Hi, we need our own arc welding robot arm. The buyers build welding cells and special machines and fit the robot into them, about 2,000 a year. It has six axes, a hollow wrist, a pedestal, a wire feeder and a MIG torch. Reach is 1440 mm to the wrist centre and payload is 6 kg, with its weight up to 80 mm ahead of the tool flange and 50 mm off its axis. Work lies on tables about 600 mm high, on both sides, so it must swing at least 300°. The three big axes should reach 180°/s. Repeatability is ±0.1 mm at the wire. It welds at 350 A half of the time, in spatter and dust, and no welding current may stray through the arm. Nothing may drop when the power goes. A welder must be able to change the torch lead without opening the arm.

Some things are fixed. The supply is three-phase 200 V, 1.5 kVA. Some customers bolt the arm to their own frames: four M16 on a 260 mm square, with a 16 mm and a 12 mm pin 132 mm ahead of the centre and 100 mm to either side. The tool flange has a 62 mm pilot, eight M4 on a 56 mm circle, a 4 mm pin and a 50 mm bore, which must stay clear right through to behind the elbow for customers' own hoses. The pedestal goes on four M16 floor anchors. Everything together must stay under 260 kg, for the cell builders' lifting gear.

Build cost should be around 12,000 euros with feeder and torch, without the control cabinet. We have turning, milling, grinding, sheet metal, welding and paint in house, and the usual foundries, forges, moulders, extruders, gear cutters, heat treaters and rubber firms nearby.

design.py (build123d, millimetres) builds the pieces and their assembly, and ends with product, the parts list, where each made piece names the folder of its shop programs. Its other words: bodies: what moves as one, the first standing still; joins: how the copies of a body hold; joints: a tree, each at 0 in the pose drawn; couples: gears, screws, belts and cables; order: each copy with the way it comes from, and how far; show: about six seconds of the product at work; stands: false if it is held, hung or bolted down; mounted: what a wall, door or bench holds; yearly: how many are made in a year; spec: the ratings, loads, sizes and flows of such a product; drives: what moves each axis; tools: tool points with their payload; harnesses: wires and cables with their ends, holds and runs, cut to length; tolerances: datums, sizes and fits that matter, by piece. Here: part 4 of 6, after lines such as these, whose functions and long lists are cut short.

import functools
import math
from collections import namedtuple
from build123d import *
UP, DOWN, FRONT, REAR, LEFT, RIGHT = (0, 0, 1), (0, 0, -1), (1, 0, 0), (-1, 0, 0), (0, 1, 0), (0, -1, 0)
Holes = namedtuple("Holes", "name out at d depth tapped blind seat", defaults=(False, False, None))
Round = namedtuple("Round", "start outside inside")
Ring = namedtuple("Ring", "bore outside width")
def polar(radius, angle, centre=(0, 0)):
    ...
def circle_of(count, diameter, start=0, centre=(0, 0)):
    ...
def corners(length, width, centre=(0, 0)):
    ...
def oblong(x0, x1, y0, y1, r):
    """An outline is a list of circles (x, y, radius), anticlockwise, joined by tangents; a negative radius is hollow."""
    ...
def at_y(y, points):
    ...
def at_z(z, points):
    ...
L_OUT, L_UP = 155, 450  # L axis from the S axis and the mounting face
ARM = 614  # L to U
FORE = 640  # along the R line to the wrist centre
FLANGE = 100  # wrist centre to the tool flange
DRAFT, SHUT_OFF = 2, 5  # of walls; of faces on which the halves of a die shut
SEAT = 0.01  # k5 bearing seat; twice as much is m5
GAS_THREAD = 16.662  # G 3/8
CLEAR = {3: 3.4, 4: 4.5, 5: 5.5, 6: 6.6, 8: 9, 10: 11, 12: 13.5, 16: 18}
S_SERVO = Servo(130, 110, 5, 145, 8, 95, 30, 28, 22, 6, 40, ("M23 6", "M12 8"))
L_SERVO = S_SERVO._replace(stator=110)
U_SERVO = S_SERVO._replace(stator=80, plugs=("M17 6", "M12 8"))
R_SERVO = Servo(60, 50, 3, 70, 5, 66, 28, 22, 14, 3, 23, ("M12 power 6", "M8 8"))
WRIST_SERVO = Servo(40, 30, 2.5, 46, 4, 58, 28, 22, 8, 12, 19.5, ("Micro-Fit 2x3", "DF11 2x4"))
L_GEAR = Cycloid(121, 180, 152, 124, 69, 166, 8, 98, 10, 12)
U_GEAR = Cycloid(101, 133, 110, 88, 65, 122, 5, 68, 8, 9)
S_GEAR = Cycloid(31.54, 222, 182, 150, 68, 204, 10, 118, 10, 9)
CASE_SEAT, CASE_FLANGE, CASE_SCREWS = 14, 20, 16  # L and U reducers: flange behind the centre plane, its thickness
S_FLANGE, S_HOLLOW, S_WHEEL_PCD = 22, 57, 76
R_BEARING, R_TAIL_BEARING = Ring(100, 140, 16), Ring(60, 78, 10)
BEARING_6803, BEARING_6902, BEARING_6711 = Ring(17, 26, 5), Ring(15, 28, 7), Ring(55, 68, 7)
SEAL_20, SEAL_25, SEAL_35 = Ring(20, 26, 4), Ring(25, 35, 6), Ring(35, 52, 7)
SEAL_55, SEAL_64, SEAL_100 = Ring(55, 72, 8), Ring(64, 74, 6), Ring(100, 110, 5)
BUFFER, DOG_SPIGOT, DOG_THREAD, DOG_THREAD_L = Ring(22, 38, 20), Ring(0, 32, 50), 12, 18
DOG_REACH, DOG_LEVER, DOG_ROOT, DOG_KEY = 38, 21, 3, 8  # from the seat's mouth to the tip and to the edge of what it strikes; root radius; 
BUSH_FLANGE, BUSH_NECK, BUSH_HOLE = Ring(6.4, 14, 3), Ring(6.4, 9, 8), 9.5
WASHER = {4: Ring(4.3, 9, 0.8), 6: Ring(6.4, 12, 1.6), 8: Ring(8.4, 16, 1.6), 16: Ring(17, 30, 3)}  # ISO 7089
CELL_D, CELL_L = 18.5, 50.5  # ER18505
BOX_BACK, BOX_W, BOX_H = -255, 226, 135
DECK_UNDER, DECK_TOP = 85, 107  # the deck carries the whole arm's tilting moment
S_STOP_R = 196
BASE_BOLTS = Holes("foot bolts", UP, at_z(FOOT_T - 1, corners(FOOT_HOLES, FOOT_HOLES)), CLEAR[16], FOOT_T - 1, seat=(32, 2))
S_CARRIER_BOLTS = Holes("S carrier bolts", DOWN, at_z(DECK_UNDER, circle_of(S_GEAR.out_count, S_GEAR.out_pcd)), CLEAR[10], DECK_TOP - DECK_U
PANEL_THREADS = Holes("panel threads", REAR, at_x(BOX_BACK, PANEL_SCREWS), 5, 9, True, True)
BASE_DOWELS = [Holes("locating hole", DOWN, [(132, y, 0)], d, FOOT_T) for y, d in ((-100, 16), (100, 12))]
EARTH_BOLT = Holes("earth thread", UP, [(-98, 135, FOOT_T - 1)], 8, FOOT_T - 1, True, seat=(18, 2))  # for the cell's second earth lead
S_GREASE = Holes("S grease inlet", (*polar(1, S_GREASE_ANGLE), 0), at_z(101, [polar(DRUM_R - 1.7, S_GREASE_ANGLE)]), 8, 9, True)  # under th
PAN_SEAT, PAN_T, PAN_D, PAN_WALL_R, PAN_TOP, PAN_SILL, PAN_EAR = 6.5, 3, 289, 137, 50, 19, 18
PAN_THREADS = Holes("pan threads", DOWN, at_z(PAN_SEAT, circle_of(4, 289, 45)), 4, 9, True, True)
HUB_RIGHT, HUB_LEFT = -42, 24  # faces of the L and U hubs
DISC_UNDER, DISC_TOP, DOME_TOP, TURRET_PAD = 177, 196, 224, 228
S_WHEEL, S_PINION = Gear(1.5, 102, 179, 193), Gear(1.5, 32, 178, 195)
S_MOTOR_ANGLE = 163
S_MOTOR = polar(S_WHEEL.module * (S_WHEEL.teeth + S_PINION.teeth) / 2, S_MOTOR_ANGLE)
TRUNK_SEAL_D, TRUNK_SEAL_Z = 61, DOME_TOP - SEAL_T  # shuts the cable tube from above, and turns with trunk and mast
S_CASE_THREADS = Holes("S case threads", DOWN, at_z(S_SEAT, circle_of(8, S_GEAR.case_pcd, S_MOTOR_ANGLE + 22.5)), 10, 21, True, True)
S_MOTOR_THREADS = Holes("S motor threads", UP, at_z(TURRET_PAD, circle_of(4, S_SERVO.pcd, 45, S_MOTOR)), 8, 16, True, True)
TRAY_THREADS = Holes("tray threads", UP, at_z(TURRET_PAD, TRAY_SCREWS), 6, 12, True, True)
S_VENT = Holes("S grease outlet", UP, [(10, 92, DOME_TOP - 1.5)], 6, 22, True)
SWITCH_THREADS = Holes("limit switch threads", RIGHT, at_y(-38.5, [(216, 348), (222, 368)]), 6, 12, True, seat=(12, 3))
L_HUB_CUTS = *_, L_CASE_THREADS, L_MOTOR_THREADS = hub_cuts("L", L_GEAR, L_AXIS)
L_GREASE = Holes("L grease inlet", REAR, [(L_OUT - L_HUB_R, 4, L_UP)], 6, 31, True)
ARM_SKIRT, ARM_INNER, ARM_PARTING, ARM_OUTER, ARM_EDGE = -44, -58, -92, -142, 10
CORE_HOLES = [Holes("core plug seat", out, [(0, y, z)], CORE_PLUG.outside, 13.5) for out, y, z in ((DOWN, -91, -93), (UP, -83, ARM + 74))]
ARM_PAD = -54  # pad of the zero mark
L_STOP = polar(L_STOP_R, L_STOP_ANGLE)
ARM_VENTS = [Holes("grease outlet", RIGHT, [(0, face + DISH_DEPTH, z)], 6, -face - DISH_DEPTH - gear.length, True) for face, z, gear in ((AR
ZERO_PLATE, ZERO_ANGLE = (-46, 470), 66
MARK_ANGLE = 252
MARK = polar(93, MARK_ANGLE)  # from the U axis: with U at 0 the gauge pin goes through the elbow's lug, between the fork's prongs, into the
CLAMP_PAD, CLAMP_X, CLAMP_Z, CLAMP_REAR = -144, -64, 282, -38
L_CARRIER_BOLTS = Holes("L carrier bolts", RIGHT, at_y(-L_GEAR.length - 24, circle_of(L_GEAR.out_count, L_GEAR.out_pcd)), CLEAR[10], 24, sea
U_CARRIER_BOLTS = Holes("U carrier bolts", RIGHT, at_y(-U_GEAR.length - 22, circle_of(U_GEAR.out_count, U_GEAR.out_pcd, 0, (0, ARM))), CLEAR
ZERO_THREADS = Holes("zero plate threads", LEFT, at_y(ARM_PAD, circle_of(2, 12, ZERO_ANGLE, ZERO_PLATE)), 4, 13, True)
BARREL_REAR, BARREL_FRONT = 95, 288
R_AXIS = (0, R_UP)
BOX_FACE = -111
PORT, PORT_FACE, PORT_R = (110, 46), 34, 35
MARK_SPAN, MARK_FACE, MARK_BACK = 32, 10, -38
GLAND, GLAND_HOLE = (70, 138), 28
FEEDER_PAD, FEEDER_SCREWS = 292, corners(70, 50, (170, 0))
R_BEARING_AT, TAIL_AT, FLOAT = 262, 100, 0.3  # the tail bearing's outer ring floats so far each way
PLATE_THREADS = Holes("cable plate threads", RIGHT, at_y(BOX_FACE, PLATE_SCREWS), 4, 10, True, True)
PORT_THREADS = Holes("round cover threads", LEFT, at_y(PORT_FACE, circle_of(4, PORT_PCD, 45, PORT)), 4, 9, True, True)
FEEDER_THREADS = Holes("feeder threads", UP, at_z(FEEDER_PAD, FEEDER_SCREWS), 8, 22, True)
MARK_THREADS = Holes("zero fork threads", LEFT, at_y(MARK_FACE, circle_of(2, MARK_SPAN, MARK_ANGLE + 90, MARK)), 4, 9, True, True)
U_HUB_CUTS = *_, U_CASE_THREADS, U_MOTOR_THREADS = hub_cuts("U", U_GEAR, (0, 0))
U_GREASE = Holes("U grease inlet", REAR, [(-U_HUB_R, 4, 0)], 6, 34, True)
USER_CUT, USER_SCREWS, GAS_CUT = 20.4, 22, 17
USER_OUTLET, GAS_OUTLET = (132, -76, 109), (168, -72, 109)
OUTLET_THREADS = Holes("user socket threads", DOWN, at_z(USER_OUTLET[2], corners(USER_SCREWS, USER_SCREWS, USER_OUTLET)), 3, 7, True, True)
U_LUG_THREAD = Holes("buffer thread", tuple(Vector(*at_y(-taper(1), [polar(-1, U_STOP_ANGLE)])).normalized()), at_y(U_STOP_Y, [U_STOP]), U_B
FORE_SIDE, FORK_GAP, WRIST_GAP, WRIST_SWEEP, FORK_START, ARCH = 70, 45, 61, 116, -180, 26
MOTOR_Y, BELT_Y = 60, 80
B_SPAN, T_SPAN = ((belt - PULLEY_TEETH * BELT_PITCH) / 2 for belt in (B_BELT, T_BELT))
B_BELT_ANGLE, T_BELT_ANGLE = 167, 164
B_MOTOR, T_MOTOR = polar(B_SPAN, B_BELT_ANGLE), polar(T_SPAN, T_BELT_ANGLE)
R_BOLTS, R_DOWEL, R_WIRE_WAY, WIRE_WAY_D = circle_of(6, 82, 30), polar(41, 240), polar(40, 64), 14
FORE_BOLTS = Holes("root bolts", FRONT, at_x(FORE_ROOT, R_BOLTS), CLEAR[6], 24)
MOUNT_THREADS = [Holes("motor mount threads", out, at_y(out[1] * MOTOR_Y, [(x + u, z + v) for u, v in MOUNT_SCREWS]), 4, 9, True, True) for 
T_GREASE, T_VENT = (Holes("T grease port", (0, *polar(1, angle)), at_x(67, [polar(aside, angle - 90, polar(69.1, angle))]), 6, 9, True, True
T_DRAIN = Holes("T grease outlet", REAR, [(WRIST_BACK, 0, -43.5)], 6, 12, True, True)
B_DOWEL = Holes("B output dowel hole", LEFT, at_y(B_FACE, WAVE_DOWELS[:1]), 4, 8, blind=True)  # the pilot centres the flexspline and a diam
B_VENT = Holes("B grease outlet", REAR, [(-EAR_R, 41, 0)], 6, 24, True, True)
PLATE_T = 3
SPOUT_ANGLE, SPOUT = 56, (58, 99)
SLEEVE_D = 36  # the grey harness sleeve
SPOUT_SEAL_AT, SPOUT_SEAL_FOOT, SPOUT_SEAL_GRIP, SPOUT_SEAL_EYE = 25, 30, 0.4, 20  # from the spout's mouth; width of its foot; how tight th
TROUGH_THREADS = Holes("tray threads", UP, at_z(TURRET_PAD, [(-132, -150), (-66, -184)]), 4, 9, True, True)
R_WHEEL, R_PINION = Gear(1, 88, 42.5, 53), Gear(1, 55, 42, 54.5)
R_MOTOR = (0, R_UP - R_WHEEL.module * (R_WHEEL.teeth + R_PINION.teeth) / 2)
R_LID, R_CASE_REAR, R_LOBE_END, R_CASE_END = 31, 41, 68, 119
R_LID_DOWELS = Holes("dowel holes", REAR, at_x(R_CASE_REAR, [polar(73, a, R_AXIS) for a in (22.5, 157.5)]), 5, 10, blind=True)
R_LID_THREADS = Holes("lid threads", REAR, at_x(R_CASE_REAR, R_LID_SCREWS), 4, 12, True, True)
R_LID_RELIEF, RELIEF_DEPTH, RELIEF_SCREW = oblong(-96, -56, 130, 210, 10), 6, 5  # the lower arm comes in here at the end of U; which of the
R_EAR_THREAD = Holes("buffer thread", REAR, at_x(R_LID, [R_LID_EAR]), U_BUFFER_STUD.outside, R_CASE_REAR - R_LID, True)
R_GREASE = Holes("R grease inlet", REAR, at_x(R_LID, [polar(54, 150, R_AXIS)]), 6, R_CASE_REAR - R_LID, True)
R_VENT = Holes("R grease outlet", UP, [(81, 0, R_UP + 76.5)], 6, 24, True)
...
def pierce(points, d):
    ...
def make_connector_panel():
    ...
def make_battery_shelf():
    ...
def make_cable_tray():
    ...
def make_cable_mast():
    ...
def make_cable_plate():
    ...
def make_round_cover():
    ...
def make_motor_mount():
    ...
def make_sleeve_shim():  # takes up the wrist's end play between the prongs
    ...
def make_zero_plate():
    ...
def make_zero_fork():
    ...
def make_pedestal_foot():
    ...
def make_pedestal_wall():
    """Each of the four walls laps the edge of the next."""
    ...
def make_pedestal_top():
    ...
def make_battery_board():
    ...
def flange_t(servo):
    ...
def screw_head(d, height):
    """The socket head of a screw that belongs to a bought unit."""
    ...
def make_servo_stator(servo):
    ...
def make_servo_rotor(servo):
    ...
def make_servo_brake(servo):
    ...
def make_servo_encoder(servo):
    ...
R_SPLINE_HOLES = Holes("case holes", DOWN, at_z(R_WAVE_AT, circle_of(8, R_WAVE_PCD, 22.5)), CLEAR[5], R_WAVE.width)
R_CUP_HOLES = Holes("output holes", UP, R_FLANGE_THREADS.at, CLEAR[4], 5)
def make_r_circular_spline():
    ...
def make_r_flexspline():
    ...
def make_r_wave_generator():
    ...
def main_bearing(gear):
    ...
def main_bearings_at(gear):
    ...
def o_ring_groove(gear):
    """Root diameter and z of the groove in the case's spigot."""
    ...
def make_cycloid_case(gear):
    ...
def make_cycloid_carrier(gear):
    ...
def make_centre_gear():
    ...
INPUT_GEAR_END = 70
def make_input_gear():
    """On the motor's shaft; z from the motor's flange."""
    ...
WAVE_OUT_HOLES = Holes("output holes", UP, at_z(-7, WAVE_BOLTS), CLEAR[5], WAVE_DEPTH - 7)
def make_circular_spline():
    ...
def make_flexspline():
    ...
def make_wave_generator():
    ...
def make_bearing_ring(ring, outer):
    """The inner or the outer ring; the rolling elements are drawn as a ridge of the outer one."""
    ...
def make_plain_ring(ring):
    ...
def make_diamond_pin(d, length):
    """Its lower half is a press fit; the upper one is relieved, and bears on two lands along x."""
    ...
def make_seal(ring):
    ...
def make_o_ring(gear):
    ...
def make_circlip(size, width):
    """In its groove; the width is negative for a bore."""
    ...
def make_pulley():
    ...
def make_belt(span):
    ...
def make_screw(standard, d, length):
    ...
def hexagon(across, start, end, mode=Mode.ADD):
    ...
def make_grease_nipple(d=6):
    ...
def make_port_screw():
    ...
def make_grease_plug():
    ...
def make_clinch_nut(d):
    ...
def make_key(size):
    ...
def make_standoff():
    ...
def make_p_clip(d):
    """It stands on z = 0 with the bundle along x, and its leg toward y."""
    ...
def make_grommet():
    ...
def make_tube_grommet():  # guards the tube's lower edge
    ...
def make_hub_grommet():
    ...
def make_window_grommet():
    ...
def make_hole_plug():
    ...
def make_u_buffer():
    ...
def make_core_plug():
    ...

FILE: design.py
def make_conduit_holder():
    """Its foot stands on z = 0, with the conduit along y."""
    with BuildPart() as holder:
        with BuildSketch(Plane.XZ):
            Rectangle(30, CONDUIT_OFF, align=(Align.CENTER, Align.MIN))
            with Locations((0, CONDUIT_OFF)):
                Circle(CONDUIT_D / 2 + 3)
                Circle(CONDUIT_D / 2, mode=Mode.SUBTRACT)
        extrude(amount=12, both=True)
        machine([Holes("screw hole", UP, [(0, 0, 3)], CLEAR[6], 3, seat=(12, 60))])
    return holder.part


# ================================================================ bought: sockets of the base panel; z points outward


def make_bulkhead_housing(size):
    with BuildPart() as housing:
        with BuildSketch():
            RectangleRounded(*size.flange, 4)
            pierce(corners(*size.screws), CLEAR[4])
        extrude(amount=4)
        with BuildSketch():
            RectangleRounded(size.flange[0], size.cut[1] + 9, 5)
        extrude(amount=28)
        with Locations(at_z(16, circle_of(2, size.cut[1] - 24, 90))):
            Cylinder(3, size.flange[0] + 7, rotation=(0, 90, 0))  # pins for the hood's levers
        Box(*size.cut, 60, mode=Mode.SUBTRACT)
    return housing.part


INSERT_BACK = 14


def make_contact_insert(size):
    width, length = size.cut
    with BuildPart() as insert:
        add(block(1 - width / 2, width / 2 - 1, 1 - length / 2, length / 2 - 1, -INSERT_BACK, 2))
        with Locations((0, 0, 9)):
            Box(width, length, 14)
        for y, pitch, columns, rows, d in ((-12, 5, 6, 6, 1.6), (27, 10, 3, 2, 4)) if size is POWER_SIZE else ((0, 5, 6, 7, 1.6),):
            with Locations((0, y, 20)):
                with GridLocations(pitch, pitch + 3, columns, rows):
                    Cylinder(d / 2, 9)
    return insert.part


def make_user_socket():
    with BuildPart() as socket:
        with BuildSketch():
            RectangleRounded(USER_SCREWS + 7, USER_SCREWS + 7, 3)
            pierce(corners(USER_SCREWS, USER_SCREWS), CLEAR[3])
        extrude(amount=3)
        revolve(turned(Round(-INSERT_BACK, [(USER_CUT - 0.4, 0), (23, 10), (25, 22)], [])))  # with its screw cap
    return socket.part


def make_gas_union():
    with BuildPart() as union:
        revolve(turned(Round(-INSERT_BACK - 6, [(13, -INSERT_BACK), (GAS_THREAD, 0), (15, 18)], [(5, 8), (0, 18)])))  # plugged
        add(Solid.extrude(polygon(circle_of(6, 24)), (0, 0, 14)) - rod(6, (0, 0, 0), (0, 0, 14)))
    return union.part


def make_gas_nut():
    with BuildPart() as nut:
        hexagon(20, 0, 5)
        Cylinder(GAS_THREAD / 2, 12, mode=Mode.SUBTRACT)
    return nut.part


def make_cell():
    with BuildPart() as cell:
        Cylinder(CELL_D / 2, CELL_L, rotation=(0, 90, 0))
        fillet(cell.edges().filter_by(GeomType.CIRCLE), 1.5)
    return cell.part


# ================================================================ bought: wire feeder (origin on its foot)
FEEDER_SOCKET, GAS_INLET, POWER_STUD = (-6, -4, 40), (-70, -44, 114), (-9, DRIVE_SIDE - 8, 80)
WIRE_INLET, PIN_LEVER, DOOR_KNOB = (DRIVE_REAR, WIRE_Y, WIRE_Z), frame((164, WIRE_Y - 29, WIRE_Z), RIGHT), frame((52, DRIVE_SIDE + 8, 54), RIGHT)
PRESSURE_ARMS = [Pos(DRIVE_MIDDLE, KNOB_Y, DRIVE_TOP) * Rot(0, 0, turn) for turn in (180, 0)]
KNOB = Pos(KNOB_OUT, 0, 12) * Rot(0, -KNOB_LEAN, 0)


def make_feeder_case():
    rear, front, right, left, low, top = FEEDER_CASE
    with BuildPart() as case:
        add(block(*FEEDER_CASE))
        fillet(case.edges().filter_by(Axis.X).group_by(Axis.Z)[-1], 4)
        add(block(rear + 1.2, front, right + 1.2, left - 1.2, low, top - 2), mode=Mode.SUBTRACT)
        with BuildSketch(Plane.XZ.offset(-left)):  # louvres
            with Locations((front / 2, 150)):
                with GridLocations(90, 16, 2, 4):
                    SlotOverall(70, 5)
        extrude(amount=2, mode=Mode.SUBTRACT)
        add([rod(7, (x, y, top - 1), (x, y, top + 2)) for x, y in ((24, 10), (24, 76), (160, 0), (196, 0), (214, 76))])  # screw heads
        add([rod(8, (x, right + 1, z), (x, right - 2, z)) for x, z in ((216, 140), (16, 205), (216, 30))])
        add(rod(24, FEEDER_SOCKET, (rear + 1, *FEEDER_SOCKET[1:])))
    return case.part


def make_feeder_chassis():
    rear, front, right, left, low, top = FEEDER_CASE
    with BuildPart() as chassis:
        with BuildSketch():
            add(outline(oblong(FEEDER_FOOT[0], front + 3, *FEEDER_FOOT[2:], 3)))
            pierce(FEEDER_BOLTS, BUSH_HOLE)
        extrude(amount=low)
        extrude(outline(oblong(right, left, 0, top, 4), Plane.YZ.offset(front)), 3, dir=FRONT)
        extrude(outline(oblong(right + 10, left - 10, 70, 112, 3), Plane.YZ.offset(front)), 4, dir=FRONT)  # rating plate
    return chassis.part


def make_feed_drive():
    wall, face, low = FEEDER_CASE[2], DRIVE_SIDE + 8, FEEDER_CASE[4]
    front = 2 * DRIVE_MIDDLE - DRIVE_REAR
    with BuildPart() as drive:
        add(side_pad(oblong(DRIVE_REAR, front, 36, DRIVE_TOP, 12), wall, face, draft=0, edge=(0, 5)))
        add(side_pad([(124, low + 4, 4), (140, 48, 4), (4, 48, 4), (DRIVE_REAR + 2, low + 4, 4)], wall, face + 6, draft=0, edge=(0, 3)))  # foot
        add(side_pad([(62, 24, 6), (98, 24, 6), (104, 50, 6), (72, 50, 6)], face - 1, face + 14, draft=8), mode=Mode.SUBTRACT)
        add(side_pad([(POWER_STUD[0], POWER_STUD[2], 10)], face + 6, POWER_STUD[1], draft=0))  # post for the current lead
        add(pad(oblong(DRIVE_SIDE - 2, wall - 6, WIRE_Z - 27, WIRE_Z + 43, 3), Plane.YZ, 150, DRIVE_FRONT, draft=0, edge=(0, 1.5)))  # block for the power pin
        add(side_pad(oblong(DRIVE_MIDDLE - 52, DRIVE_MIDDLE + 52, WIRE_Z - 41, WIRE_Z + 41, 12), face + 2, WIRE_Y + 7, draft=0), mode=Mode.SUBTRACT)
        add([Pos(*GAS_INLET) * (rod(16, (0, 0, 0), (0, 0, 22)) + rod(13, (0, 0, 14), (-GAS_INLET[0], 0, 14))), frame(POWER_STUD, RIGHT) * spun([(0, -1), (4, -1), (4, 3), (7.5, 3), (7.5, 9), (0, 9)])])
        add([frame((DRIVE_FRONT - 5, wall - 17, WIRE_Z + z), FRONT) * (rod(10, (0, 0, 0), (0, 0, 6)) - screw_head(8.5, 4)) for z in (31, -16)], mode=Mode.SUBTRACT)
        add([frame(at, RIGHT) * screw_head(9, 4) for at in ((0, face + 6, 22), (114, face + 6, 20), (-4, face, 96))])
        add(rod(22, (DRIVE_FRONT - PIN_DEPTH, WIRE_Y, WIRE_Z), (DRIVE_FRONT, WIRE_Y, WIRE_Z)), mode=Mode.SUBTRACT)
        add([rod(3, (DRIVE_REAR, WIRE_Y, WIRE_Z), (DRIVE_FRONT, WIRE_Y, WIRE_Z)), PIN_LEVER * rod(8, (0, 0, 0), (0, 0, -20))], mode=Mode.SUBTRACT)
    return drive.part


def make_feed_door():
    face, outer = DRIVE_SIDE + 8, Plane.XZ.offset(7 - DRIVE_SIDE)
    with BuildPart() as door:
        loft([outline(oblong(4, 134, 68, DRIVE_TOP + 10, 8), Plane.XZ.offset(-face)), outline(oblong(8, 124, 92, DRIVE_TOP + 9, 8), outer)], ruled=True)
        fillet(edges_on(door.part, outer), 3)
        extrude(outline(oblong(22, 106, 101, 134, 3), outer), 1, both=True, mode=Mode.SUBTRACT)
        add(rod(10, (DRIVE_MIDDLE - 10, DRIVE_SIDE - 4, DRIVE_TOP + 6), (DRIVE_MIDDLE + 10, DRIVE_SIDE - 4, DRIVE_TOP + 6)))  # knuckle of its hinge
    return door.part


@functools.cache
def make_feed_roll():
    with BuildPart() as roll:
        revolve(turned(Round(-7, [(ROLL_D, -0.5), (ROLL_D - 1.6, 0.5), (ROLL_D, 7)], [])))
        hexagon(17, 7, 15)
    return roll.part


@functools.cache
def make_pressure_arm():
    with BuildPart() as arm:
        add(side_pad([(6, 5, 5), (KNOB_OUT - 16, 5, 5), (KNOB_OUT - 16, 10, 5), (7, 13, 6)], -21, 21, draft=0, edge=(3, 3)))
        add(side_pad(oblong(KNOB_OUT - 14, KNOB_OUT + 14, 0, 24, 8), -18, 18, draft=0, edge=(3, 3)))  # yoke
        add([KNOB * rod(10, (0, -20, 0), (0, 20, 0)), KNOB * rod(14, (0, 0, 0), (0, 0, 18))])
    return arm.part


@functools.cache
def make_pressure_knob():
    with BuildPart() as knob:
        revolve(polygon([(0, 18), (10.5, 18), (13.5, 30), (13.5, 64), (0, 64)], Plane.XZ))
        fillet(knob.edges().sort_by(Axis.Z)[-1], 5)
        with Locations((0, 0, 54)):
            with PolarLocations(15, 8):
                Cylinder(2.5, 40, mode=Mode.SUBTRACT)
    return knob.part


def make_pin_lever():
    with BuildPart() as lever:
        revolve(turned(Round(-18, [(8, 0), (14, 8), (24, 24)], []), 1.5))
        add(rod(9, (0, 0, 17), (14, -62, 20)))
    return lever.part


def make_door_knob():
    with BuildPart() as knob:
        revolve(turned(Round(0, [(8, 8), (20, 20)], []), 1.5))
        with Locations((0, 0, 14)):
            with PolarLocations(11.5, 8):
                Cylinder(2.5, 14, mode=Mode.SUBTRACT)
    return knob.part


def make_wire_inlet():
    with BuildPart() as inlet:
        hexagon(19, 0, 10)
        revolve(turned(Round(0, [(16, 20), (22, 40)], []), 1))
        Cylinder(1.5, 100, mode=Mode.SUBTRACT)
    return inlet.part


def make_feed_motor():
    wall = FEEDER_CASE[2] + 1.2
    with BuildPart() as motor:
        add(side_pad(oblong(44, 132, 44, 132, 16), wall, wall + 70, draft=0, edge=(0, 5)))
        add(pad([(wall + 38, 100, 32)], Plane.YZ, 120, 222, draft=0, edge=(0, 5)))
    return motor.part


def make_gas_valve():
    with BuildPart() as valve:
        add(block(1.2, 36, -12, 16, 136, 158))
        add(rod(26, (20, 2, 158), (20, 2, 194)))
    return valve.part


# ================================================================ bought: torch
GUARD = Pos(HANDLE_END, WIRE_Y, WIRE_Z) * Rot(0, 90 + GUARD_ANGLE, 0)
NOZZLE = Pos(NECK_L, 0, -NECK_R) * Rot(0, NECK_BEND, 0) * Pos(0, 0, NECK_R) * Rot(0, 90, 0)


def along_guard(share):
    """The place so far along the bend of the spring guard, which runs straight on at both ends."""
    bent = min(max(share, 0), 1)
    return Pos(GUARD_R, 0, GUARD_ROOT) * Rot(0, GUARD_BEND * bent, 0) * Pos(-GUARD_R, 0, GUARD_R * math.radians(GUARD_BEND) * (share - bent))


GUARD_TAIL = Rot(0, 0, TAIL_TURN) * Pos(TAIL_R, 0, GUARD_CUFF.width) * Rot(0, TAIL_BEND, 0) * Pos(-TAIL_R, 0, 0)
BOOT = Pos(TORCH_BODY, 0, 0) * Rot(0, -90, 0) * Rot(0, 0, BOOT_TURN)


def along_boot(share):
    return Pos(BOOT_R, 0, 0) * Rot(0, BOOT_BEND * share, 0) * Pos(-BOOT_R, 0, 0)


def make_power_pin():
    with BuildPart() as pin:
        add(frame((0, WIRE_Y, WIRE_Z), FRONT) * Solid.revolve(turned(Round(DRIVE_FRONT + 1 - PIN_DEPTH, [(22, DRIVE_FRONT), (30, 222), (38, 240), (44, 320), (40, HANDLE_END)], []), 1.5), 360, Axis.Z))
        add(pad(oblong(WIRE_Y - 20, WIRE_Y + 20, WIRE_Z - 36, WIRE_Z, 6), Plane.YZ, 242, 316, draft=0, edge=(3, 3)))
        add(pad(oblong(244, 270, WIRE_Y - 11, WIRE_Y + 11, 4), Plane.XY, WIRE_Z + 10, WIRE_Z + 27, draft=6, edge=(0, 2)))  # hood over the air line's nipple
        for way in (1, -1):  # the seam of the shells, and their screws
            add(block(246, 312, WIRE_Y + way * 19, WIRE_Y + way * 21, WIRE_Z - 17, WIRE_Z - 16), mode=Mode.SUBTRACT)
            add([rod(6, (x, WIRE_Y + way * 18, WIRE_Z - 24), (x, WIRE_Y + way * 21, WIRE_Z - 24)) for x in (252, 306)], mode=Mode.SUBTRACT)
        with Locations(GUARD):
            Sphere(19.5)
        add(GUARD * Solid.revolve(turned(Round(0, [(GUARD_CUFF.outside, GUARD_ROOT)], []), 1.5), 360, Axis.Z))
        add(GUARD * rod(GUARD_CUFF.bore, (0, 0, GUARD_ROOT - CABLE_SOCKET), (0, 0, GUARD_ROOT)), mode=Mode.SUBTRACT)
    return pin.part


def make_spring_guard():
    """It bends with the cable that runs through it, and gives way if the torch touches it or its rubber cuff."""
    with BuildPart() as spring:
        with BuildLine() as coil:
            Spline([(along_guard(k / 12 / GUARD_TURNS) * Pos(*polar(GUARD_CUFF.outside / 2 + 1.5, 30 * k))).position for k in range(-15, 12 * GUARD_TURNS + 16)])
        with BuildSketch(Plane(coil.line @ 0, z_dir=coil.line % 0)):
            Circle(1.5)
        sweep(is_frenet=True)
    return spring.part


def make_guard_cuff():
    bore, outside, length = GUARD_CUFF
    with BuildPart() as cuff:
        revolve(turned(Round(0, [(outside, length / 2), (outside + 4, length)], [(bore, length)]), 1))
        with BuildSketch(Plane.XY.offset(length)):
            Circle(bore / 2 + 1.5)
            Circle(bore / 2, mode=Mode.SUBTRACT)
        revolve(axis=Axis((*polar(TAIL_R, TAIL_TURN), length), (*polar(1, TAIL_TURN + 90), 0)), revolution_arc=TAIL_BEND)
    return cuff.part


def make_torch_boot():
    with BuildPart() as boot:
        for share in (0, 0.5, 1):
            with BuildSketch(along_boot(share)):
                Circle(18 - 2.5 * share)
        loft()
        with BuildSketch(along_boot(-0.1)):
            Circle(GUARD_CUFF.bore / 2)
        revolve(axis=Axis((BOOT_R, 0, 0), LEFT), revolution_arc=1.2 * BOOT_BEND, mode=Mode.SUBTRACT)
    return boot.part


def make_torch_body():
    with BuildPart() as body:
        revolve(polygon([(0, TORCH_BODY), (18, TORCH_BODY), (21, TORCH_BODY + 40), (21, -50), (19, -44), (19, 0), (TORCH_SHANK / 2, 0), (TORCH_SHANK / 2, HOLDER_L - 1), (TORCH_SHANK / 2 - 1, HOLDER_L), (0, HOLDER_L)], Plane.XZ))
        add(block(0, TORCH_KEYWAY[1] - 0.3, SEAT - TORCH_KEYWAY[0] / 2, TORCH_KEYWAY[0] / 2 - SEAT, 2, HOLDER_L - 4))  # key
        add(pad(oblong(-28, 0, -11, 11, 6), Plane.XY, -150, -108, draft=0, edge=(4, 4)))  # wire jog switch
        add(rod(10, (-27, 0, -138), (-30, 0, -138)))  # its button
        add([rod(6, (x, -19, z), (x, 19, z)) for x in (-7, 7) for z in (-14, -32)])  # screws of the shells
        add(rod(GUARD_CUFF.bore, (0, 0, TORCH_BODY), (0, 0, TORCH_BODY + CABLE_SOCKET)), mode=Mode.SUBTRACT)
    return body.part


def make_torch_neck():
    with BuildPart() as neck:
        with BuildLine(Plane.XZ):
            straight = Line((HOLDER_L, 0), (NECK_L, 0))
            bend = JernArc(straight @ 1, straight % 1, NECK_R, -NECK_BEND)
            Line(bend @ 1, bend @ 1 + (bend % 1) * NOZZLE_AT)
        with BuildSketch(Plane.YZ.offset(HOLDER_L)):
            Circle(NECK_D / 2)
            Circle(3, mode=Mode.SUBTRACT)
        sweep()
        add(NOZZLE * Solid.revolve(turned(Round(NOZZLE_AT - 8, [(25, NOZZLE_AT)], [(12, NOZZLE_AT)]), 1), 360, Axis.Z))
    return neck.part


def make_nozzle_insulator():
    with BuildPart() as ring:
        revolve(turned(Round(NOZZLE_AT, [(24, NOZZLE_AT + 8)], [(6, NOZZLE_AT + 8)])))
    return ring.part

def make_gas_nozzle():
    with BuildPart() as nozzle:
        revolve(polygon([(9, NOZZLE_AT + 8), (12.5, NOZZLE_AT + 8), (12.5, 70), (8.5, TIP_AT - 10), (7, TIP_AT - 10), (10, 70), (9, 50)], Plane.XZ))
    return nozzle.part


def make_contact_tip():
    with BuildPart() as tip:
        revolve(turned(Round(NOZZLE_AT + 8, [(18, 48), (12, 66), (7, TIP_AT - 11), (1.2, TIP_AT)], []), 0.2))  # diffuser, tip and the wire's end
    return tip.part


# ================================================================ places of the pieces
PANEL_AT = BASE * frame((BOX_BACK - PANEL_T, 0, 0), FRONT)
POWER_AT, ENCODER_AT, USER_AT, GAS_AT = (PANEL_AT * Pos(*at) * Rot(0, 180, 0) for at in (POWER_SOCKET, ENCODER_SOCKET, USER_SOCKET, GAS_PORT))
SHELF = BASE * Pos(0, 0, SHELF_Z)
BOARD_PLACE = SHELF * Pos(*BOARD_AT, PLATE_T + STANDOFF)
BASE_CLIP_AT, CELL_CLIP_AT = SHELF * Pos(*BASE_CLIP, PLATE_T) * Rot(0, 0, BASE_CLIP_ANGLE), SHELF * Pos(*CELL_AT, PLATE_T)
TRUNK_CLIP_AT, MAST = TURRET * frame((0, MAST_Y, TRUNK_CLIP_Z), LEFT, UP), TURRET * frame((0, MAST_Y, 0), RIGHT)
TRAY_CLIP_AT = TURRET * Pos(*TRAY_CLIP, TRAY_TOP)
CLAMP = LOWER * frame((CLAMP_X, CLAMP_PAD, CLAMP_Z), RIGHT)
CABLE_PLATE = ELBOW * frame((0, BOX_FACE, 0), RIGHT)
ELBOW_CLIP_AT = CABLE_PLATE * Pos(*ELBOW_CLIP, PLATE_T) * Rot(0, 0, SPOUT_ANGLE + 180)
INSERTS = [place * frame((-CLIP_W / 2, 0, z), FRONT) for place, z in ((TRAY_CLIP_AT, SLEEVE_D / 2 + CLIP_T), (CLAMP * Rot(0, 0, 90), SLEEVE_D / 2), (ELBOW_CLIP_AT, SLEEVE_D / 2 + CLIP_T))]
DOGS = [TURRET * frame((S_STOP_R, 0, DISC_UNDER), DOWN), LOWER * frame(*at_y(ARM_SKIRT, [L_STOP]), LEFT)]

S_CASE, S_CARRIER = (link * Pos(0, 0, DECK_TOP) for link in (TURRET, BASE))
S_WHEEL_AT = TURRET * Rot(0, 0, S_MOTOR_ANGLE)
S_PINION_AT = TURRET * Pos(*S_MOTOR) * Rot(0, 0, S_MOTOR_ANGLE + 180 / S_PINION.teeth)
S_DRIVE = TURRET * frame((*S_MOTOR, TURRET_PAD), DOWN, LEFT)
L_CASE, L_CARRIER = TURRET * frame((L_OUT, 0, L_UP), RIGHT), LOWER * frame((0, 0, 0), RIGHT)
L_DRIVE = TURRET * frame((L_OUT, HUB_LEFT, L_UP), RIGHT, UP)
U_CASE, U_CARRIER = ELBOW * frame((0, 0, 0), RIGHT), LOWER * frame((0, 0, ARM), RIGHT)
U_DRIVE = ELBOW * frame((0, HUB_LEFT, 0), RIGHT)
R_LINE, R_SPINDLE = ELBOW * frame((0, *R_AXIS), FRONT), FOREARM * frame((-FORE, 0, 0), FRONT)
R_PINION_AT = ELBOW * frame((0, *R_MOTOR), FRONT) * Rot(0, 0, 90 + 180 / R_PINION.teeth)
R_DRIVE = ELBOW * frame((R_LID, *R_MOTOR), FRONT)
B_DRIVE, T_DRIVE = (FOREARM * frame((x, out[1] * MOTOR_Y, z), out, REAR) for out, (x, z) in ((LEFT, B_MOTOR), (RIGHT, T_MOTOR)))
B_CASE, T_CASE = (FOREARM * frame((0, out[1] * MOTOR_Y, 0), out) for out in (LEFT, RIGHT))
B_INPUT, T_INPUT = B_CASE * Rot(0, 0, -B_BELT_ANGLE), T_CASE * Rot(0, 0, T_BELT_ANGLE)
B_ROTOR, T_ROTOR = B_INPUT * Pos(B_SPAN, 0, 0), T_INPUT * Pos(T_SPAN, 0, 0)
B_OUTPUT = WRIST * frame((0, MOTOR_Y, 0), LEFT)
T_OUTPUT = WRIST * frame((0, -MOTOR_Y, 0), RIGHT) * Rot(0, 0, 180 / MITRE.teeth)
MITRE_AT = T_OUTPUT * Pos(0, 0, -MOTOR_Y)
T_LINE, T_SPINDLE = WRIST * frame((0, 0, 0), FRONT), TOOL * frame((-FLANGE, 0, 0), FRONT, RIGHT)
TOOL_LINE = TOOL * frame((0, 0, 0), FRONT)
STAND, DECK = ELBOW * Pos(STAND_X, 0, FEEDER_PAD), ELBOW * Pos(0, 0, DECK_Z)
STAY = DECK * frame(STAY_AT, RIGHT)
CONDUIT_HOLDERS = [CLAMP * Pos(CONDUIT_THREAD.at[0]) * Rot(0, DRAFT - 90, 0), STAY * frame(STAY_HOLE.at[0], REAR, UP) * Rot(0, 0, STAY_LEAN)]
WALLS = [Rot(0, 0, 90 * k) * Pos(0, WALL_LOW / 2, PEDESTAL_FOOT_T + WALL_T * math.sin(math.radians(WALL_LEAN))) * Rot(90 + WALL_LEAN, 0, 0) for k in range(4)]
CUFF_AT = FEEDER * GUARD * along_guard(1)


def up(place, z):
    return place * Pos(0, 0, z)


def in_xz(angle):
    return at_y(0, [polar(1, angle)])[0]


def heads(place, holes, grip=0):
    """Where the screws of a set of holes sit, "grip" above their mouths."""
    return [up(place * frame(at, holes.out), grip) for at in holes.at]


def clip_head(place, d):
    return place * Pos(0, clip_reach(d), 2 * CLIP_T)


def behind(place, *sets):
    """Where the clinch nuts of these holes sit."""
    return [head * Rot(180, 0, 0) for holes in sets for head in heads(place, holes, -holes.depth)]


NUTS = {
    "Shelf nut": (5, behind(SHELF, SHELF_HOLES[0], SHELF_HOLES[2])),
    "Tray nut": (5, behind(up(TURRET, TURRET_PAD), *TRAY_HOLES)),
    "Plate nut": (5, behind(CABLE_PLATE, *PLATE_HOLES)),
    "Stand nut": (6, behind(STAND, *STAND_HOLES)),
    "Deck nut": (6, behind(DECK, DECK_HOLES[0])),
    "Stay nut": (5, behind(DECK, DECK_HOLES[1])),
    "Holder nut": (6, behind(STAY, STAY_HOLE)),
}
MOUNT_BUSHES, FEEDER_BUSHES = heads(TOOL, MOUNT_HOLES[0]), [FEEDER * Pos(*at, FEEDER_CASE[4]) for at in FEEDER_BOLTS]
LID_HEADS = heads(ELBOW, R_LID_THREADS, R_CASE_REAR - R_LID)
ON_BUSH = BUSH_FLANGE.width + WASHER[6].width

# All screws are set with thread locker, which also seals the threads that open into a grease room.
Screws = namedtuple("Screws", "d length places standard", defaults=("ISO4762",))
BUTTON = "ISO7380"
SCREWS = {
    "Foot bolt": Screws(16, 40, heads(BASE, BASE_BOLTS, 3)),
    "Pan screw": Screws(4, 10, heads(BASE, PAN_THREADS, PAN_T + WASHER[4].width), BUTTON),
    "Panel screw": Screws(5, 12, heads(BASE, PANEL_THREADS, PANEL_T)),
    "Bulkhead screw": Screws(4, 8, heads(PANEL_AT, PANEL_TAPS[0], 4)),
    "User inlet screw": Screws(3, 8, heads(PANEL_AT, PANEL_TAPS[1], 3)),
    "Earth screw": Screws(5, 6, heads(PANEL_AT, PANEL_TAPS[2])),
    "Earth bolt": Screws(8, 16, heads(BASE, EARTH_BOLT, WASHER[8].width)),
    "Shelf screw": Screws(5, 10, heads(SHELF, SHELF_HOLES[2], PANEL_T)),
    "Board screw": Screws(3, 6, heads(SHELF, SHELF_HOLES[1], STANDOFF + BOARD_T)),
    "Shelf clip screw": Screws(5, 8, [clip_head(BASE_CLIP_AT, TRUNK_D), clip_head(CELL_CLIP_AT, CELL_D)]),
    "S carrier bolt": Screws(10, 40, heads(BASE, S_CARRIER_BOLTS)),
    "S case bolt": Screws(10, 40, heads(TURRET, S_CASE_THREADS, S_FLANGE)),
    "S wheel screw": Screws(5, 16, heads(S_WHEEL_AT, S_WHEEL_HOLES)),
    "S pinion screw": Screws(8, 20, [S_PINION_AT * frame((0, 0, S_PINION_SEAT - 3), DOWN)], BUTTON),
    "S motor screw": Screws(8, 25, heads(TURRET, S_MOTOR_THREADS, flange_t(S_SERVO))),
    "Blanking screw": Screws(6, 8, heads(TURRET, SWITCH_THREADS), BUTTON),
    "Tray screw": Screws(6, 12, heads(TURRET, TRAY_THREADS, PLATE_T)),
    "Mast screw": Screws(5, 10, [MAST * frame((*MAST_SCREWS[1], 0), DOWN)]),
    "Trunk clip screw": Screws(5, 12, [clip_head(TRUNK_CLIP_AT, TRUNK_D)]),
    "Tray clip screw": Screws(5, 8, [clip_head(TRAY_CLIP_AT, SLEEVE_D)]),
    "Trough screw": Screws(4, 10, heads(TURRET, TROUGH_THREADS, PLATE_T), BUTTON),
    "Hood screw": Screws(5, 10, heads(TURRET, HOOD_HOLES)),
    "L case screw": Screws(8, 35, heads(TURRET, L_CASE_THREADS, CASE_FLANGE)),
    "L motor screw": Screws(8, 25, heads(TURRET, L_MOTOR_THREADS, flange_t(L_SERVO))),
    "L input screw": Screws(8, 45, [up(L_DRIVE, INPUT_GEAR_END)]),
    "L carrier bolt": Screws(10, 40, heads(LOWER, L_CARRIER_BOLTS)),
    "U carrier bolt": Screws(8, 35, heads(LOWER, U_CARRIER_BOLTS)),
    "Clamp screw": Screws(5, 16, heads(CLAMP, CLAMP_HOLES)),
    "Conduit holder screw": Screws(6, 12, [up(place, 3) for place in CONDUIT_HOLDERS], BUTTON),
    "Zero plate screw": Screws(4, 10, heads(LOWER, ZERO_THREADS, MARK_T)),
    "U case screw": Screws(5, 35, heads(ELBOW, U_CASE_THREADS, CASE_FLANGE)),
    "U motor screw": Screws(8, 25, heads(ELBOW, U_MOTOR_THREADS, flange_t(U_SERVO))),
    "U input screw": Screws(8, 45, [up(U_DRIVE, INPUT_GEAR_END)]),
    "Zero fork screw": Screws(4, 8, heads(ELBOW, MARK_THREADS, MARK_T)),
    "Round cover screw": Screws(4, 10, heads(ELBOW, PORT_THREADS, PLATE_T), BUTTON),
    "Cable plate screw": Screws(4, 10, heads(ELBOW, PLATE_THREADS, PLATE_T)),
    "Cable cover screw": Screws(5, 20, heads(ELBOW, CABLE_COVER_HOLES)),
    "Elbow clip screw": Screws(5, 8, [clip_head(ELBOW_CLIP_AT, SLEEVE_D)]),
    "User outlet screw": Screws(3, 8, heads(ELBOW, OUTLET_THREADS, 3)),
    "Bearing ring screw": Screws(4, 16, heads(R_LINE, R_RING_HOLES)),
    "Gear case screw": Screws(5, 45, heads(R_LINE, R_SPLINE_HOLES)),
    "Gear lid screw": Screws(4, 20, [head for k, head in enumerate(LID_HEADS) if k != RELIEF_SCREW]),
    "Relief screw": Screws(4, 12, [up(LID_HEADS[RELIEF_SCREW], -RELIEF_DEPTH)]),
    "R output screw": Screws(4, 12, heads(R_SPINDLE, R_FLANGE_THREADS, R_CUP_HOLES.depth)),
    "R motor screw": Screws(5, 16, heads(ELBOW, R_MOTOR_THREADS, flange_t(R_SERVO))),
    "R pinion screw": Screws(5, 12, [up(R_PINION_AT, R_PINION.end + 1.5)], BUTTON),
    "Forearm bolt": Screws(6, 35, heads(FOREARM, FORE_BOLTS)),
    "B mount screw": Screws(4, 10, heads(FOREARM, MOUNT_THREADS[0], PLATE_T + WASHER[4].width)),
    "T mount screw": Screws(4, 10, heads(FOREARM, MOUNT_THREADS[1], PLATE_T + WASHER[4].width)),
    "B motor screw": Screws(4, 8, [B_DRIVE * Pos(*at, PLATE_T) for at in circle_of(2, WRIST_SERVO.pcd, 45)]),
    "T motor screw": Screws(4, 8, [T_DRIVE * Pos(*at, PLATE_T) for at in circle_of(2, WRIST_SERVO.pcd, 45)]),
    "B sleeve screw": Screws(3, 10, heads(B_CASE, SLEEVE_HOLES[0])),
    "T sleeve screw": Screws(3, 10, heads(T_CASE, SLEEVE_HOLES[0])),
    "B housing screw": Screws(3, 20, heads(B_CASE, INPUT_HOUSING_HOLES)),
    "T housing screw": Screws(3, 20, heads(T_CASE, INPUT_HOUSING_HOLES)),
    "B output screw": Screws(5, 16, heads(B_OUTPUT, WAVE_OUT_HOLES)),
    "T output screw": Screws(5, 12, heads(T_OUTPUT, WAVE_OUT_HOLES)),
    "Pulley screw": Screws(4, 10, [up(place, PULLEY_SEAT) for place in (B_ROTOR, T_ROTOR, B_INPUT, T_INPUT)], BUTTON),
    "Left cover screw": Screws(4, 10, heads(FOREARM, cover_holes(1))),
    "Right cover screw": Screws(4, 10, heads(FOREARM, cover_holes(-1))),
    "Cap screw": Screws(4, 16, heads(WRIST, CAP_BOLTS)),
    "Flange screw": Screws(4, 16, heads(T_SPINDLE, FLANGE_BOLTS)),
    "Adapter screw": Screws(4, 16, heads(TOOL_LINE, ADAPTER_BOLTS)),
    "Mount arm screw": Screws(6, 30, [up(place, ON_BUSH) for place in MOUNT_BUSHES]),
    "Knuckle bolt": Screws(10, 30, heads(TORCH, HOLDER_BOLT)),
    "Pinch bolt": Screws(5, 30, heads(TORCH, PINCH_BOLTS)),
    "Stand screw": Screws(8, 20, heads(ELBOW, FEEDER_THREADS, PLATE_T)),
    "Deck screw": Screws(6, 10, [ELBOW * Pos(*at, DECK_Z + DECK_T) for at in DECK_SCREWS], BUTTON),
    "Stay screw": Screws(5, 10, [STAY * Pos(at) for at in at_z(DECK_T, STAY_SCREWS)], BUTTON),
    "Feeder screw": Screws(6, 25, [up(place, ON_BUSH) for place in FEEDER_BUSHES]),
}


def screws(name):
    d, length, places, standard = SCREWS[name]
    return [place * make_screw(standard, d, length) for place in places]


def nuts(name):
    d, places = NUTS[name]
    return [place * make_clinch_nut(d) for place in places]


LID_DOWEL, LID_DIAMOND_PIN = heads(ELBOW, R_LID_DOWELS, -8)
DOWELS = [LID_DOWEL] + heads(TORCH, HOLDER_DOWELS, -8) + [TOOL_LINE * Pos(at) for at in at_z(7, ADAPTER_DOWELS) + at_z(21, MOUNT_DOWELS)] + heads(R_SPINDLE, R_HUB_DOWEL, -8)
SMALL_DOWELS = heads(T_SPINDLE, T_SLEEVE_DOWEL, -6) + heads(TOOL_LINE, ADAPTER_PIN, -6)
GREASE_NIPPLES = [place for link, port in ((TURRET, L_GREASE), (ELBOW, U_GREASE), (ELBOW, R_GREASE), (WRIST, T_GREASE)) for place in heads(link, port)]
GREASE_PLUGS = [place for link, port in ((TURRET, S_VENT), (LOWER, ARM_VENTS[0]), (LOWER, ARM_VENTS[1]), (ELBOW, R_VENT), (WRIST, B_VENT), (WRIST, T_VENT), (WRIST, T_DRAIN)) for place in heads(link, port)]
CORE_PLUGS = [place for holes in CORE_HOLES for place in heads(LOWER, holes, -1.5)]
U_BUFFERS = heads(ELBOW, U_LUG_THREAD) + heads(ELBOW, R_EAR_THREAD)
PORT_SCREWS = heads(B_CASE, INPUT_PORT) + heads(T_CASE, INPUT_PORT)
INNER, OUTER = False, True

if __name__ == "__main__":
    assembly = Compound(children=[
        Pos() * make_pedestal_foot(),  # Pedestal foot-1
        *[place * make_pedestal_wall() for place in WALLS],  # Pedestal wall
        up(BASE, -PEDESTAL_TOP_T) * make_pedestal_top(),  # Pedestal top-1
        BASE * make_base(),  # Base-1
        BASE * Pos(*BASE_DOWELS[0].at) * Pos(0, 0, -16) * make_plain_ring(Ring(0, BASE_DOWELS[0].d, 30)),  # Base pin 16-1
        BASE * Pos(*BASE_DOWELS[1].at) * Pos(0, 0, -16) * make_plain_ring(Ring(0, BASE_DOWELS[1].d, 30)),  # Base pin 12-1
        *[place * make_plain_ring(WASHER[8]) for place in heads(BASE, EARTH_BOLT)],  # Earth washer
        *[place * make_plain_ring(WASHER[16]) for place in heads(BASE, BASE_BOLTS)],  # Foot washer
        BASE * make_cable_pan(),  # Cable pan-1
        *[place * make_plain_ring(WASHER[4]) for place in heads(BASE, PAN_THREADS, PAN_T)],  # Pan washer
        BASE * make_cable_tube(),  # Cable tube-1
        BASE * frame((0, 0, CABLE_TUBE.start), DOWN) * make_tube_grommet(),  # Tube grommet-1
        PANEL_AT * make_connector_panel(),  # Connector panel-1
        POWER_AT * make_bulkhead_housing(POWER_SIZE),  # Power housing-1
        POWER_AT * make_contact_insert(POWER_SIZE),  # Power insert-1
        ENCODER_AT * make_bulkhead_housing(ENCODER_SIZE),  # Bulkhead housing-1
        ENCODER_AT * make_contact_insert(ENCODER_SIZE),  # Contact insert-1
        *[place * make_user_socket() for place in (USER_AT, ELBOW * frame(USER_OUTLET, DOWN))],  # User socket
        *[place * make_gas_union() for place in (GAS_AT, ELBOW * frame(GAS_OUTLET, DOWN))],  # Gas union
        PANEL_AT * Pos(*GAS_PORT, PANEL_T) * make_gas_nut(),  # Gas union nut-1
        SHELF * make_battery_shelf(),  # Battery shelf-1
        *[place * make_standoff() for place in heads(SHELF, SHELF_HOLES[1])],  # Standoff
        BOARD_PLACE * make_battery_board(),  # Battery board-1
        up(CELL_CLIP_AT, CELL_D / 2 + CLIP_T) * make_cell(),  # Backup cell-1
        CELL_CLIP_AT * make_p_clip(CELL_D),  # Cell clip-1
        *[place * make_p_clip(TRUNK_D) for place in (BASE_CLIP_AT, TRUNK_CLIP_AT)],  # Small clip
        *[place * make_p_clip(SLEEVE_D) for place in (TRAY_CLIP_AT, ELBOW_CLIP_AT)],  # Large clip
        *[place * make_plain_ring(CLAMP_INSERT) for place in INSERTS],  # Clamp insert

        TURRET * make_turret(),  # Turret-1
        S_CASE * make_cycloid_case(S_GEAR),  # S reducer case-1
        S_CARRIER * make_cycloid_carrier(S_GEAR),  # S reducer carrier-1
        *[up(S_CASE, z) * make_plain_ring(main_bearing(S_GEAR)) for z in main_bearings_at(S_GEAR)],  # S main bearing
        up(S_CASE, o_ring_groove(S_GEAR)[1]) * make_o_ring(S_GEAR),  # S O-ring-1
        S_WHEEL_AT * make_centre_gear(),  # S centre gear-1
        S_WHEEL_AT * make_s_wheel(),  # S wheel-1
        S_PINION_AT * make_s_pinion(),  # S pinion-1
        up(S_PINION_AT, S_PINION_SEAT - 3) * make_plain_ring(S_PINION_WASHER),  # S pinion washer-1
        *[place * make_seal(SEAL_55) for place in (TURRET * frame((0, 0, 207), DOWN), TURRET * frame((*S_MOTOR, 219), DOWN), up(R_LINE, R_CASE_REAR - SEAL_55.width))],  # Oil seal 55
        S_DRIVE * make_servo_stator(S_SERVO),  # S motor stator-1
        S_PINION_AT * frame((0, 0, TURRET_PAD), DOWN) * make_servo_rotor(S_SERVO),  # S motor rotor-1
        S_DRIVE * make_servo_brake(S_SERVO),  # S motor brake-1
        S_DRIVE * make_servo_encoder(S_SERVO),  # S motor encoder-1
        *[place * make_stop_dog() for place in DOGS],  # Stop dog
        *[up(place, DOG_REACH - BUFFER.width) * make_plain_ring(BUFFER) for place in DOGS],  # Buffer
        MAST * make_cable_mast(),  # Cable mast-1
        up(TURRET, TRUNK_SEAL_Z) * make_trunk_seal(),  # Trunk seal-1
        up(TURRET, TURRET_PAD) * make_cable_tray(),  # Cable tray-1
        TURRET * make_cable_hood(),  # Cable hood-1
        TURRET * make_cable_trough(),  # Cable trough-1

        *[place * make_grease_nipple(S_GREASE.d) for place in heads(BASE, S_GREASE)],  # S grease nipple
        *[place * make_grease_nipple() for place in GREASE_NIPPLES],  # Grease nipple
        *[place * make_grease_plug() for place in GREASE_PLUGS],  # Grease plug
        *[place * make_port_screw() for place in PORT_SCREWS],  # Port screw

        L_CASE * make_cycloid_case(L_GEAR),  # L reducer case-1
        L_CARRIER * make_cycloid_carrier(L_GEAR),  # L reducer carrier-1
        *[up(L_CASE, z) * make_plain_ring(main_bearing(L_GEAR)) for z in main_bearings_at(L_GEAR)],  # L main bearing
        up(L_CASE, o_ring_groove(L_GEAR)[1]) * make_o_ring(L_GEAR),  # L O-ring-1
        L_DRIVE * make_input_gear(),  # L input gear-1
        *[up(place, 8) * make_seal(SEAL_35) for place in (L_DRIVE, U_DRIVE)],  # Oil seal 35
        L_DRIVE * make_servo_stator(L_SERVO),  # L motor stator-1
        L_DRIVE * make_servo_rotor(L_SERVO),  # L motor rotor-1
        L_DRIVE * make_servo_brake(L_SERVO),  # L motor brake-1
        L_DRIVE * make_servo_encoder(L_SERVO),  # L motor encoder-1
        LOWER * make_lower_arm(),  # Lower arm-1
        *[place * make_core_plug() for place in CORE_PLUGS],  # Core plug
        CLAMP * make_harness_clamp(),  # Harness clamp-1
        *[place * make_conduit_holder() for place in CONDUIT_HOLDERS],  # Conduit holder
        LOWER * frame(*at_y(ARM_PAD, [ZERO_PLATE]), LEFT, in_xz(ZERO_ANGLE)) * make_zero_plate(),  # Zero plate-1

        ELBOW * make_elbow_housing(),  # Elbow housing-1
        U_CASE * make_cycloid_case(U_GEAR),  # U reducer case-1
        U_CARRIER * make_cycloid_carrier(U_GEAR),  # U reducer carrier-1
        *[up(U_CASE, z) * make_plain_ring(main_bearing(U_GEAR)) for z in main_bearings_at(U_GEAR)],  # U main bearing
        up(U_CASE, o_ring_groove(U_GEAR)[1]) * make_o_ring(U_GEAR),  # U O-ring-1
        U_DRIVE * make_input_gear(),  # U input gear-1
        U_DRIVE * make_servo_stator(U_SERVO),  # U motor stator-1
        U_DRIVE * make_servo_rotor(U_SERVO),  # U motor rotor-1
        U_DRIVE * make_servo_brake(U_SERVO),  # U motor brake-1
        U_DRIVE * make_servo_encoder(U_SERVO),  # U motor encoder-1
        ELBOW * frame(*at_y(MARK_FACE, [MARK]), LEFT, in_xz(MARK_ANGLE - 90)) * make_zero_fork(),  # Zero fork-1
        ELBOW * frame(*at_y(PORT_FACE, [PORT]), LEFT) * make_round_cover(),  # Round cover-1
        CABLE_PLATE * make_cable_plate(),  # Cable plate-1
        CABLE_PLATE * make_window_grommet(),  # Window grommet-1
        ELBOW * SPOUT_PLACE * frame((SPOUT_SEAL_AT, 0, 0), FRONT) * make_spout_seal(),  # Spout seal-1
        ELBOW * make_cable_cover(),  # Cable cover-1
        ELBOW * frame((BARREL_REAR, *GLAND), REAR) * make_grommet(),  # Grommet-1

        ELBOW * make_r_gear_case(),  # R gear case-1
        ELBOW * make_r_gear_lid(),  # R gear lid-1
        *[place * make_u_buffer() for place in U_BUFFERS],  # U buffer
        *[place * make_plain_ring(Ring(0, 5, 16)) for place in DOWELS],  # Dowel
        *[place * make_plain_ring(Ring(0, 4, 12)) for place in SMALL_DOWELS],  # Small dowel
        LID_DIAMOND_PIN * Rot(0, 0, 90) * make_diamond_pin(5, 16),  # Diamond pin-1
        heads(WRIST, B_DOWEL, -6)[0] * make_diamond_pin(4, 12),  # Small diamond pin-1
        R_DRIVE * make_servo_stator(R_SERVO),  # R motor stator-1
        up(R_PINION_AT, R_LID) * make_servo_rotor(R_SERVO),  # R motor rotor-1
        R_DRIVE * make_servo_brake(R_SERVO),  # R motor brake-1
        R_DRIVE * make_servo_encoder(R_SERVO),  # R motor encoder-1
        up(R_DRIVE, R_CASE_REAR - R_LID - SEAL_25.width) * make_seal(SEAL_25),  # Oil seal 25-1
        R_PINION_AT * make_r_pinion(),  # R pinion-1
        up(R_PINION_AT, R_PINION.end) * make_plain_ring(Ring(5.3, 20, 1.5)),  # R pinion washer-1
        R_LINE * make_r_wheel(),  # R wheel-1
        *[up(R_SPINDLE, R_WHEEL_SEAT + k * BEARING_6711.width) * make_bearing_ring(BEARING_6711, INNER) for k in (0, 1)],  # Wheel bearing inner ring
        *[up(R_LINE, R_WHEEL_SEAT + k * BEARING_6711.width) * make_bearing_ring(BEARING_6711, OUTER) for k in (0, 1)],  # Wheel bearing outer ring
        R_LINE * make_circlip(WHEEL_GROOVE, -2.3),  # Wheel snap ring-1
        R_SPINDLE * make_circlip(TUBE_GROOVE, 2.3),  # Tube snap ring-1
        R_LINE * make_r_wave_generator(),  # R wave generator-1
        R_LINE * make_r_circular_spline(),  # R circular spline-1
        R_SPINDLE * make_r_flexspline(),  # R flexspline-1
        R_SPINDLE * make_r_flange(),  # R flange-1
        R_SPINDLE * make_guide_tube(),  # Guide tube-1
        *[R_SPINDLE * Pos(TUBE_KEY.floor, 0, z) * make_key(TUBE_KEY) for z in TUBE_KEY.at],  # Key
        R_SPINDLE * make_coil_drum(),  # Coil drum-1
        R_LINE * make_coil_liner(),  # Coil liner-1
        R_SPINDLE * make_r_hub(),  # R hub-1
        R_SPINDLE * Pos(*R_WIRE_WAY, R_HUB.start) * make_hub_grommet(),  # Hub grommet-1
        up(R_SPINDLE, R_BEARING_AT) * make_bearing_ring(R_BEARING, INNER),  # R bearing inner ring-1
        up(R_LINE, R_BEARING_AT) * make_bearing_ring(R_BEARING, OUTER),  # R bearing outer ring-1
        R_LINE * make_r_clamp_ring(),  # R clamp ring-1
        up(R_SPINDLE, TAIL_AT) * make_bearing_ring(R_TAIL_BEARING, INNER),  # Tail bearing inner ring-1
        up(R_LINE, TAIL_AT) * make_bearing_ring(R_TAIL_BEARING, OUTER),  # Tail bearing outer ring-1

        FOREARM * make_forearm(),  # Forearm-1
        FOREARM * frame((FORK_START, *R_BOLTS[1]), FRONT) * make_hole_plug(),  # Hole plug-1
        FOREARM * make_left_cover(),  # Left cover-1
        FOREARM * make_right_cover(),  # Right cover-1
        *[place * make_motor_mount() for place in (B_DRIVE, T_DRIVE * Rot(0, 0, 180))],  # Motor mount
        *[place * make_plain_ring(WASHER[4]) for place in heads(FOREARM, MOUNT_THREADS[0], PLATE_T)],  # B mount washer
        *[place * make_plain_ring(WASHER[4]) for place in heads(FOREARM, MOUNT_THREADS[1], PLATE_T)],  # T mount washer
        *[place * make_servo_stator(WRIST_SERVO) for place in (B_DRIVE, T_DRIVE)],  # Wrist motor stator
        *[place * make_servo_rotor(WRIST_SERVO) for place in (B_ROTOR, T_ROTOR)],  # Wrist motor rotor
        *[place * make_servo_brake(WRIST_SERVO) for place in (B_DRIVE, T_DRIVE)],  # Wrist motor brake
        *[place * make_servo_encoder(WRIST_SERVO) for place in (B_DRIVE, T_DRIVE)],  # Wrist motor encoder
        *[place * make_pulley() for place in (B_ROTOR, T_ROTOR, B_INPUT, T_INPUT)],  # Pulley
        up(B_INPUT, BELT_Y - MOTOR_Y) * make_belt(B_SPAN),  # B belt-1
        up(T_INPUT, BELT_Y - MOTOR_Y) * make_belt(T_SPAN),  # T belt-1
        *[place * make_reducer_sleeve() for place in (B_CASE, T_CASE)],  # Reducer sleeve
        *[up(place, FORE_SIDE - MOTOR_Y) * make_sleeve_shim() for place in (B_CASE, T_CASE)],  # Sleeve shim
        B_CASE * make_circular_spline(),  # B circular spline-1
        T_CASE * make_circular_spline(),  # T circular spline-1
        B_OUTPUT * make_flexspline(),  # B flexspline-1
        T_OUTPUT * make_flexspline(),  # T flexspline-1
        B_INPUT * make_wave_generator(),  # B wave generator-1
        T_INPUT * make_wave_generator(),  # T wave generator-1
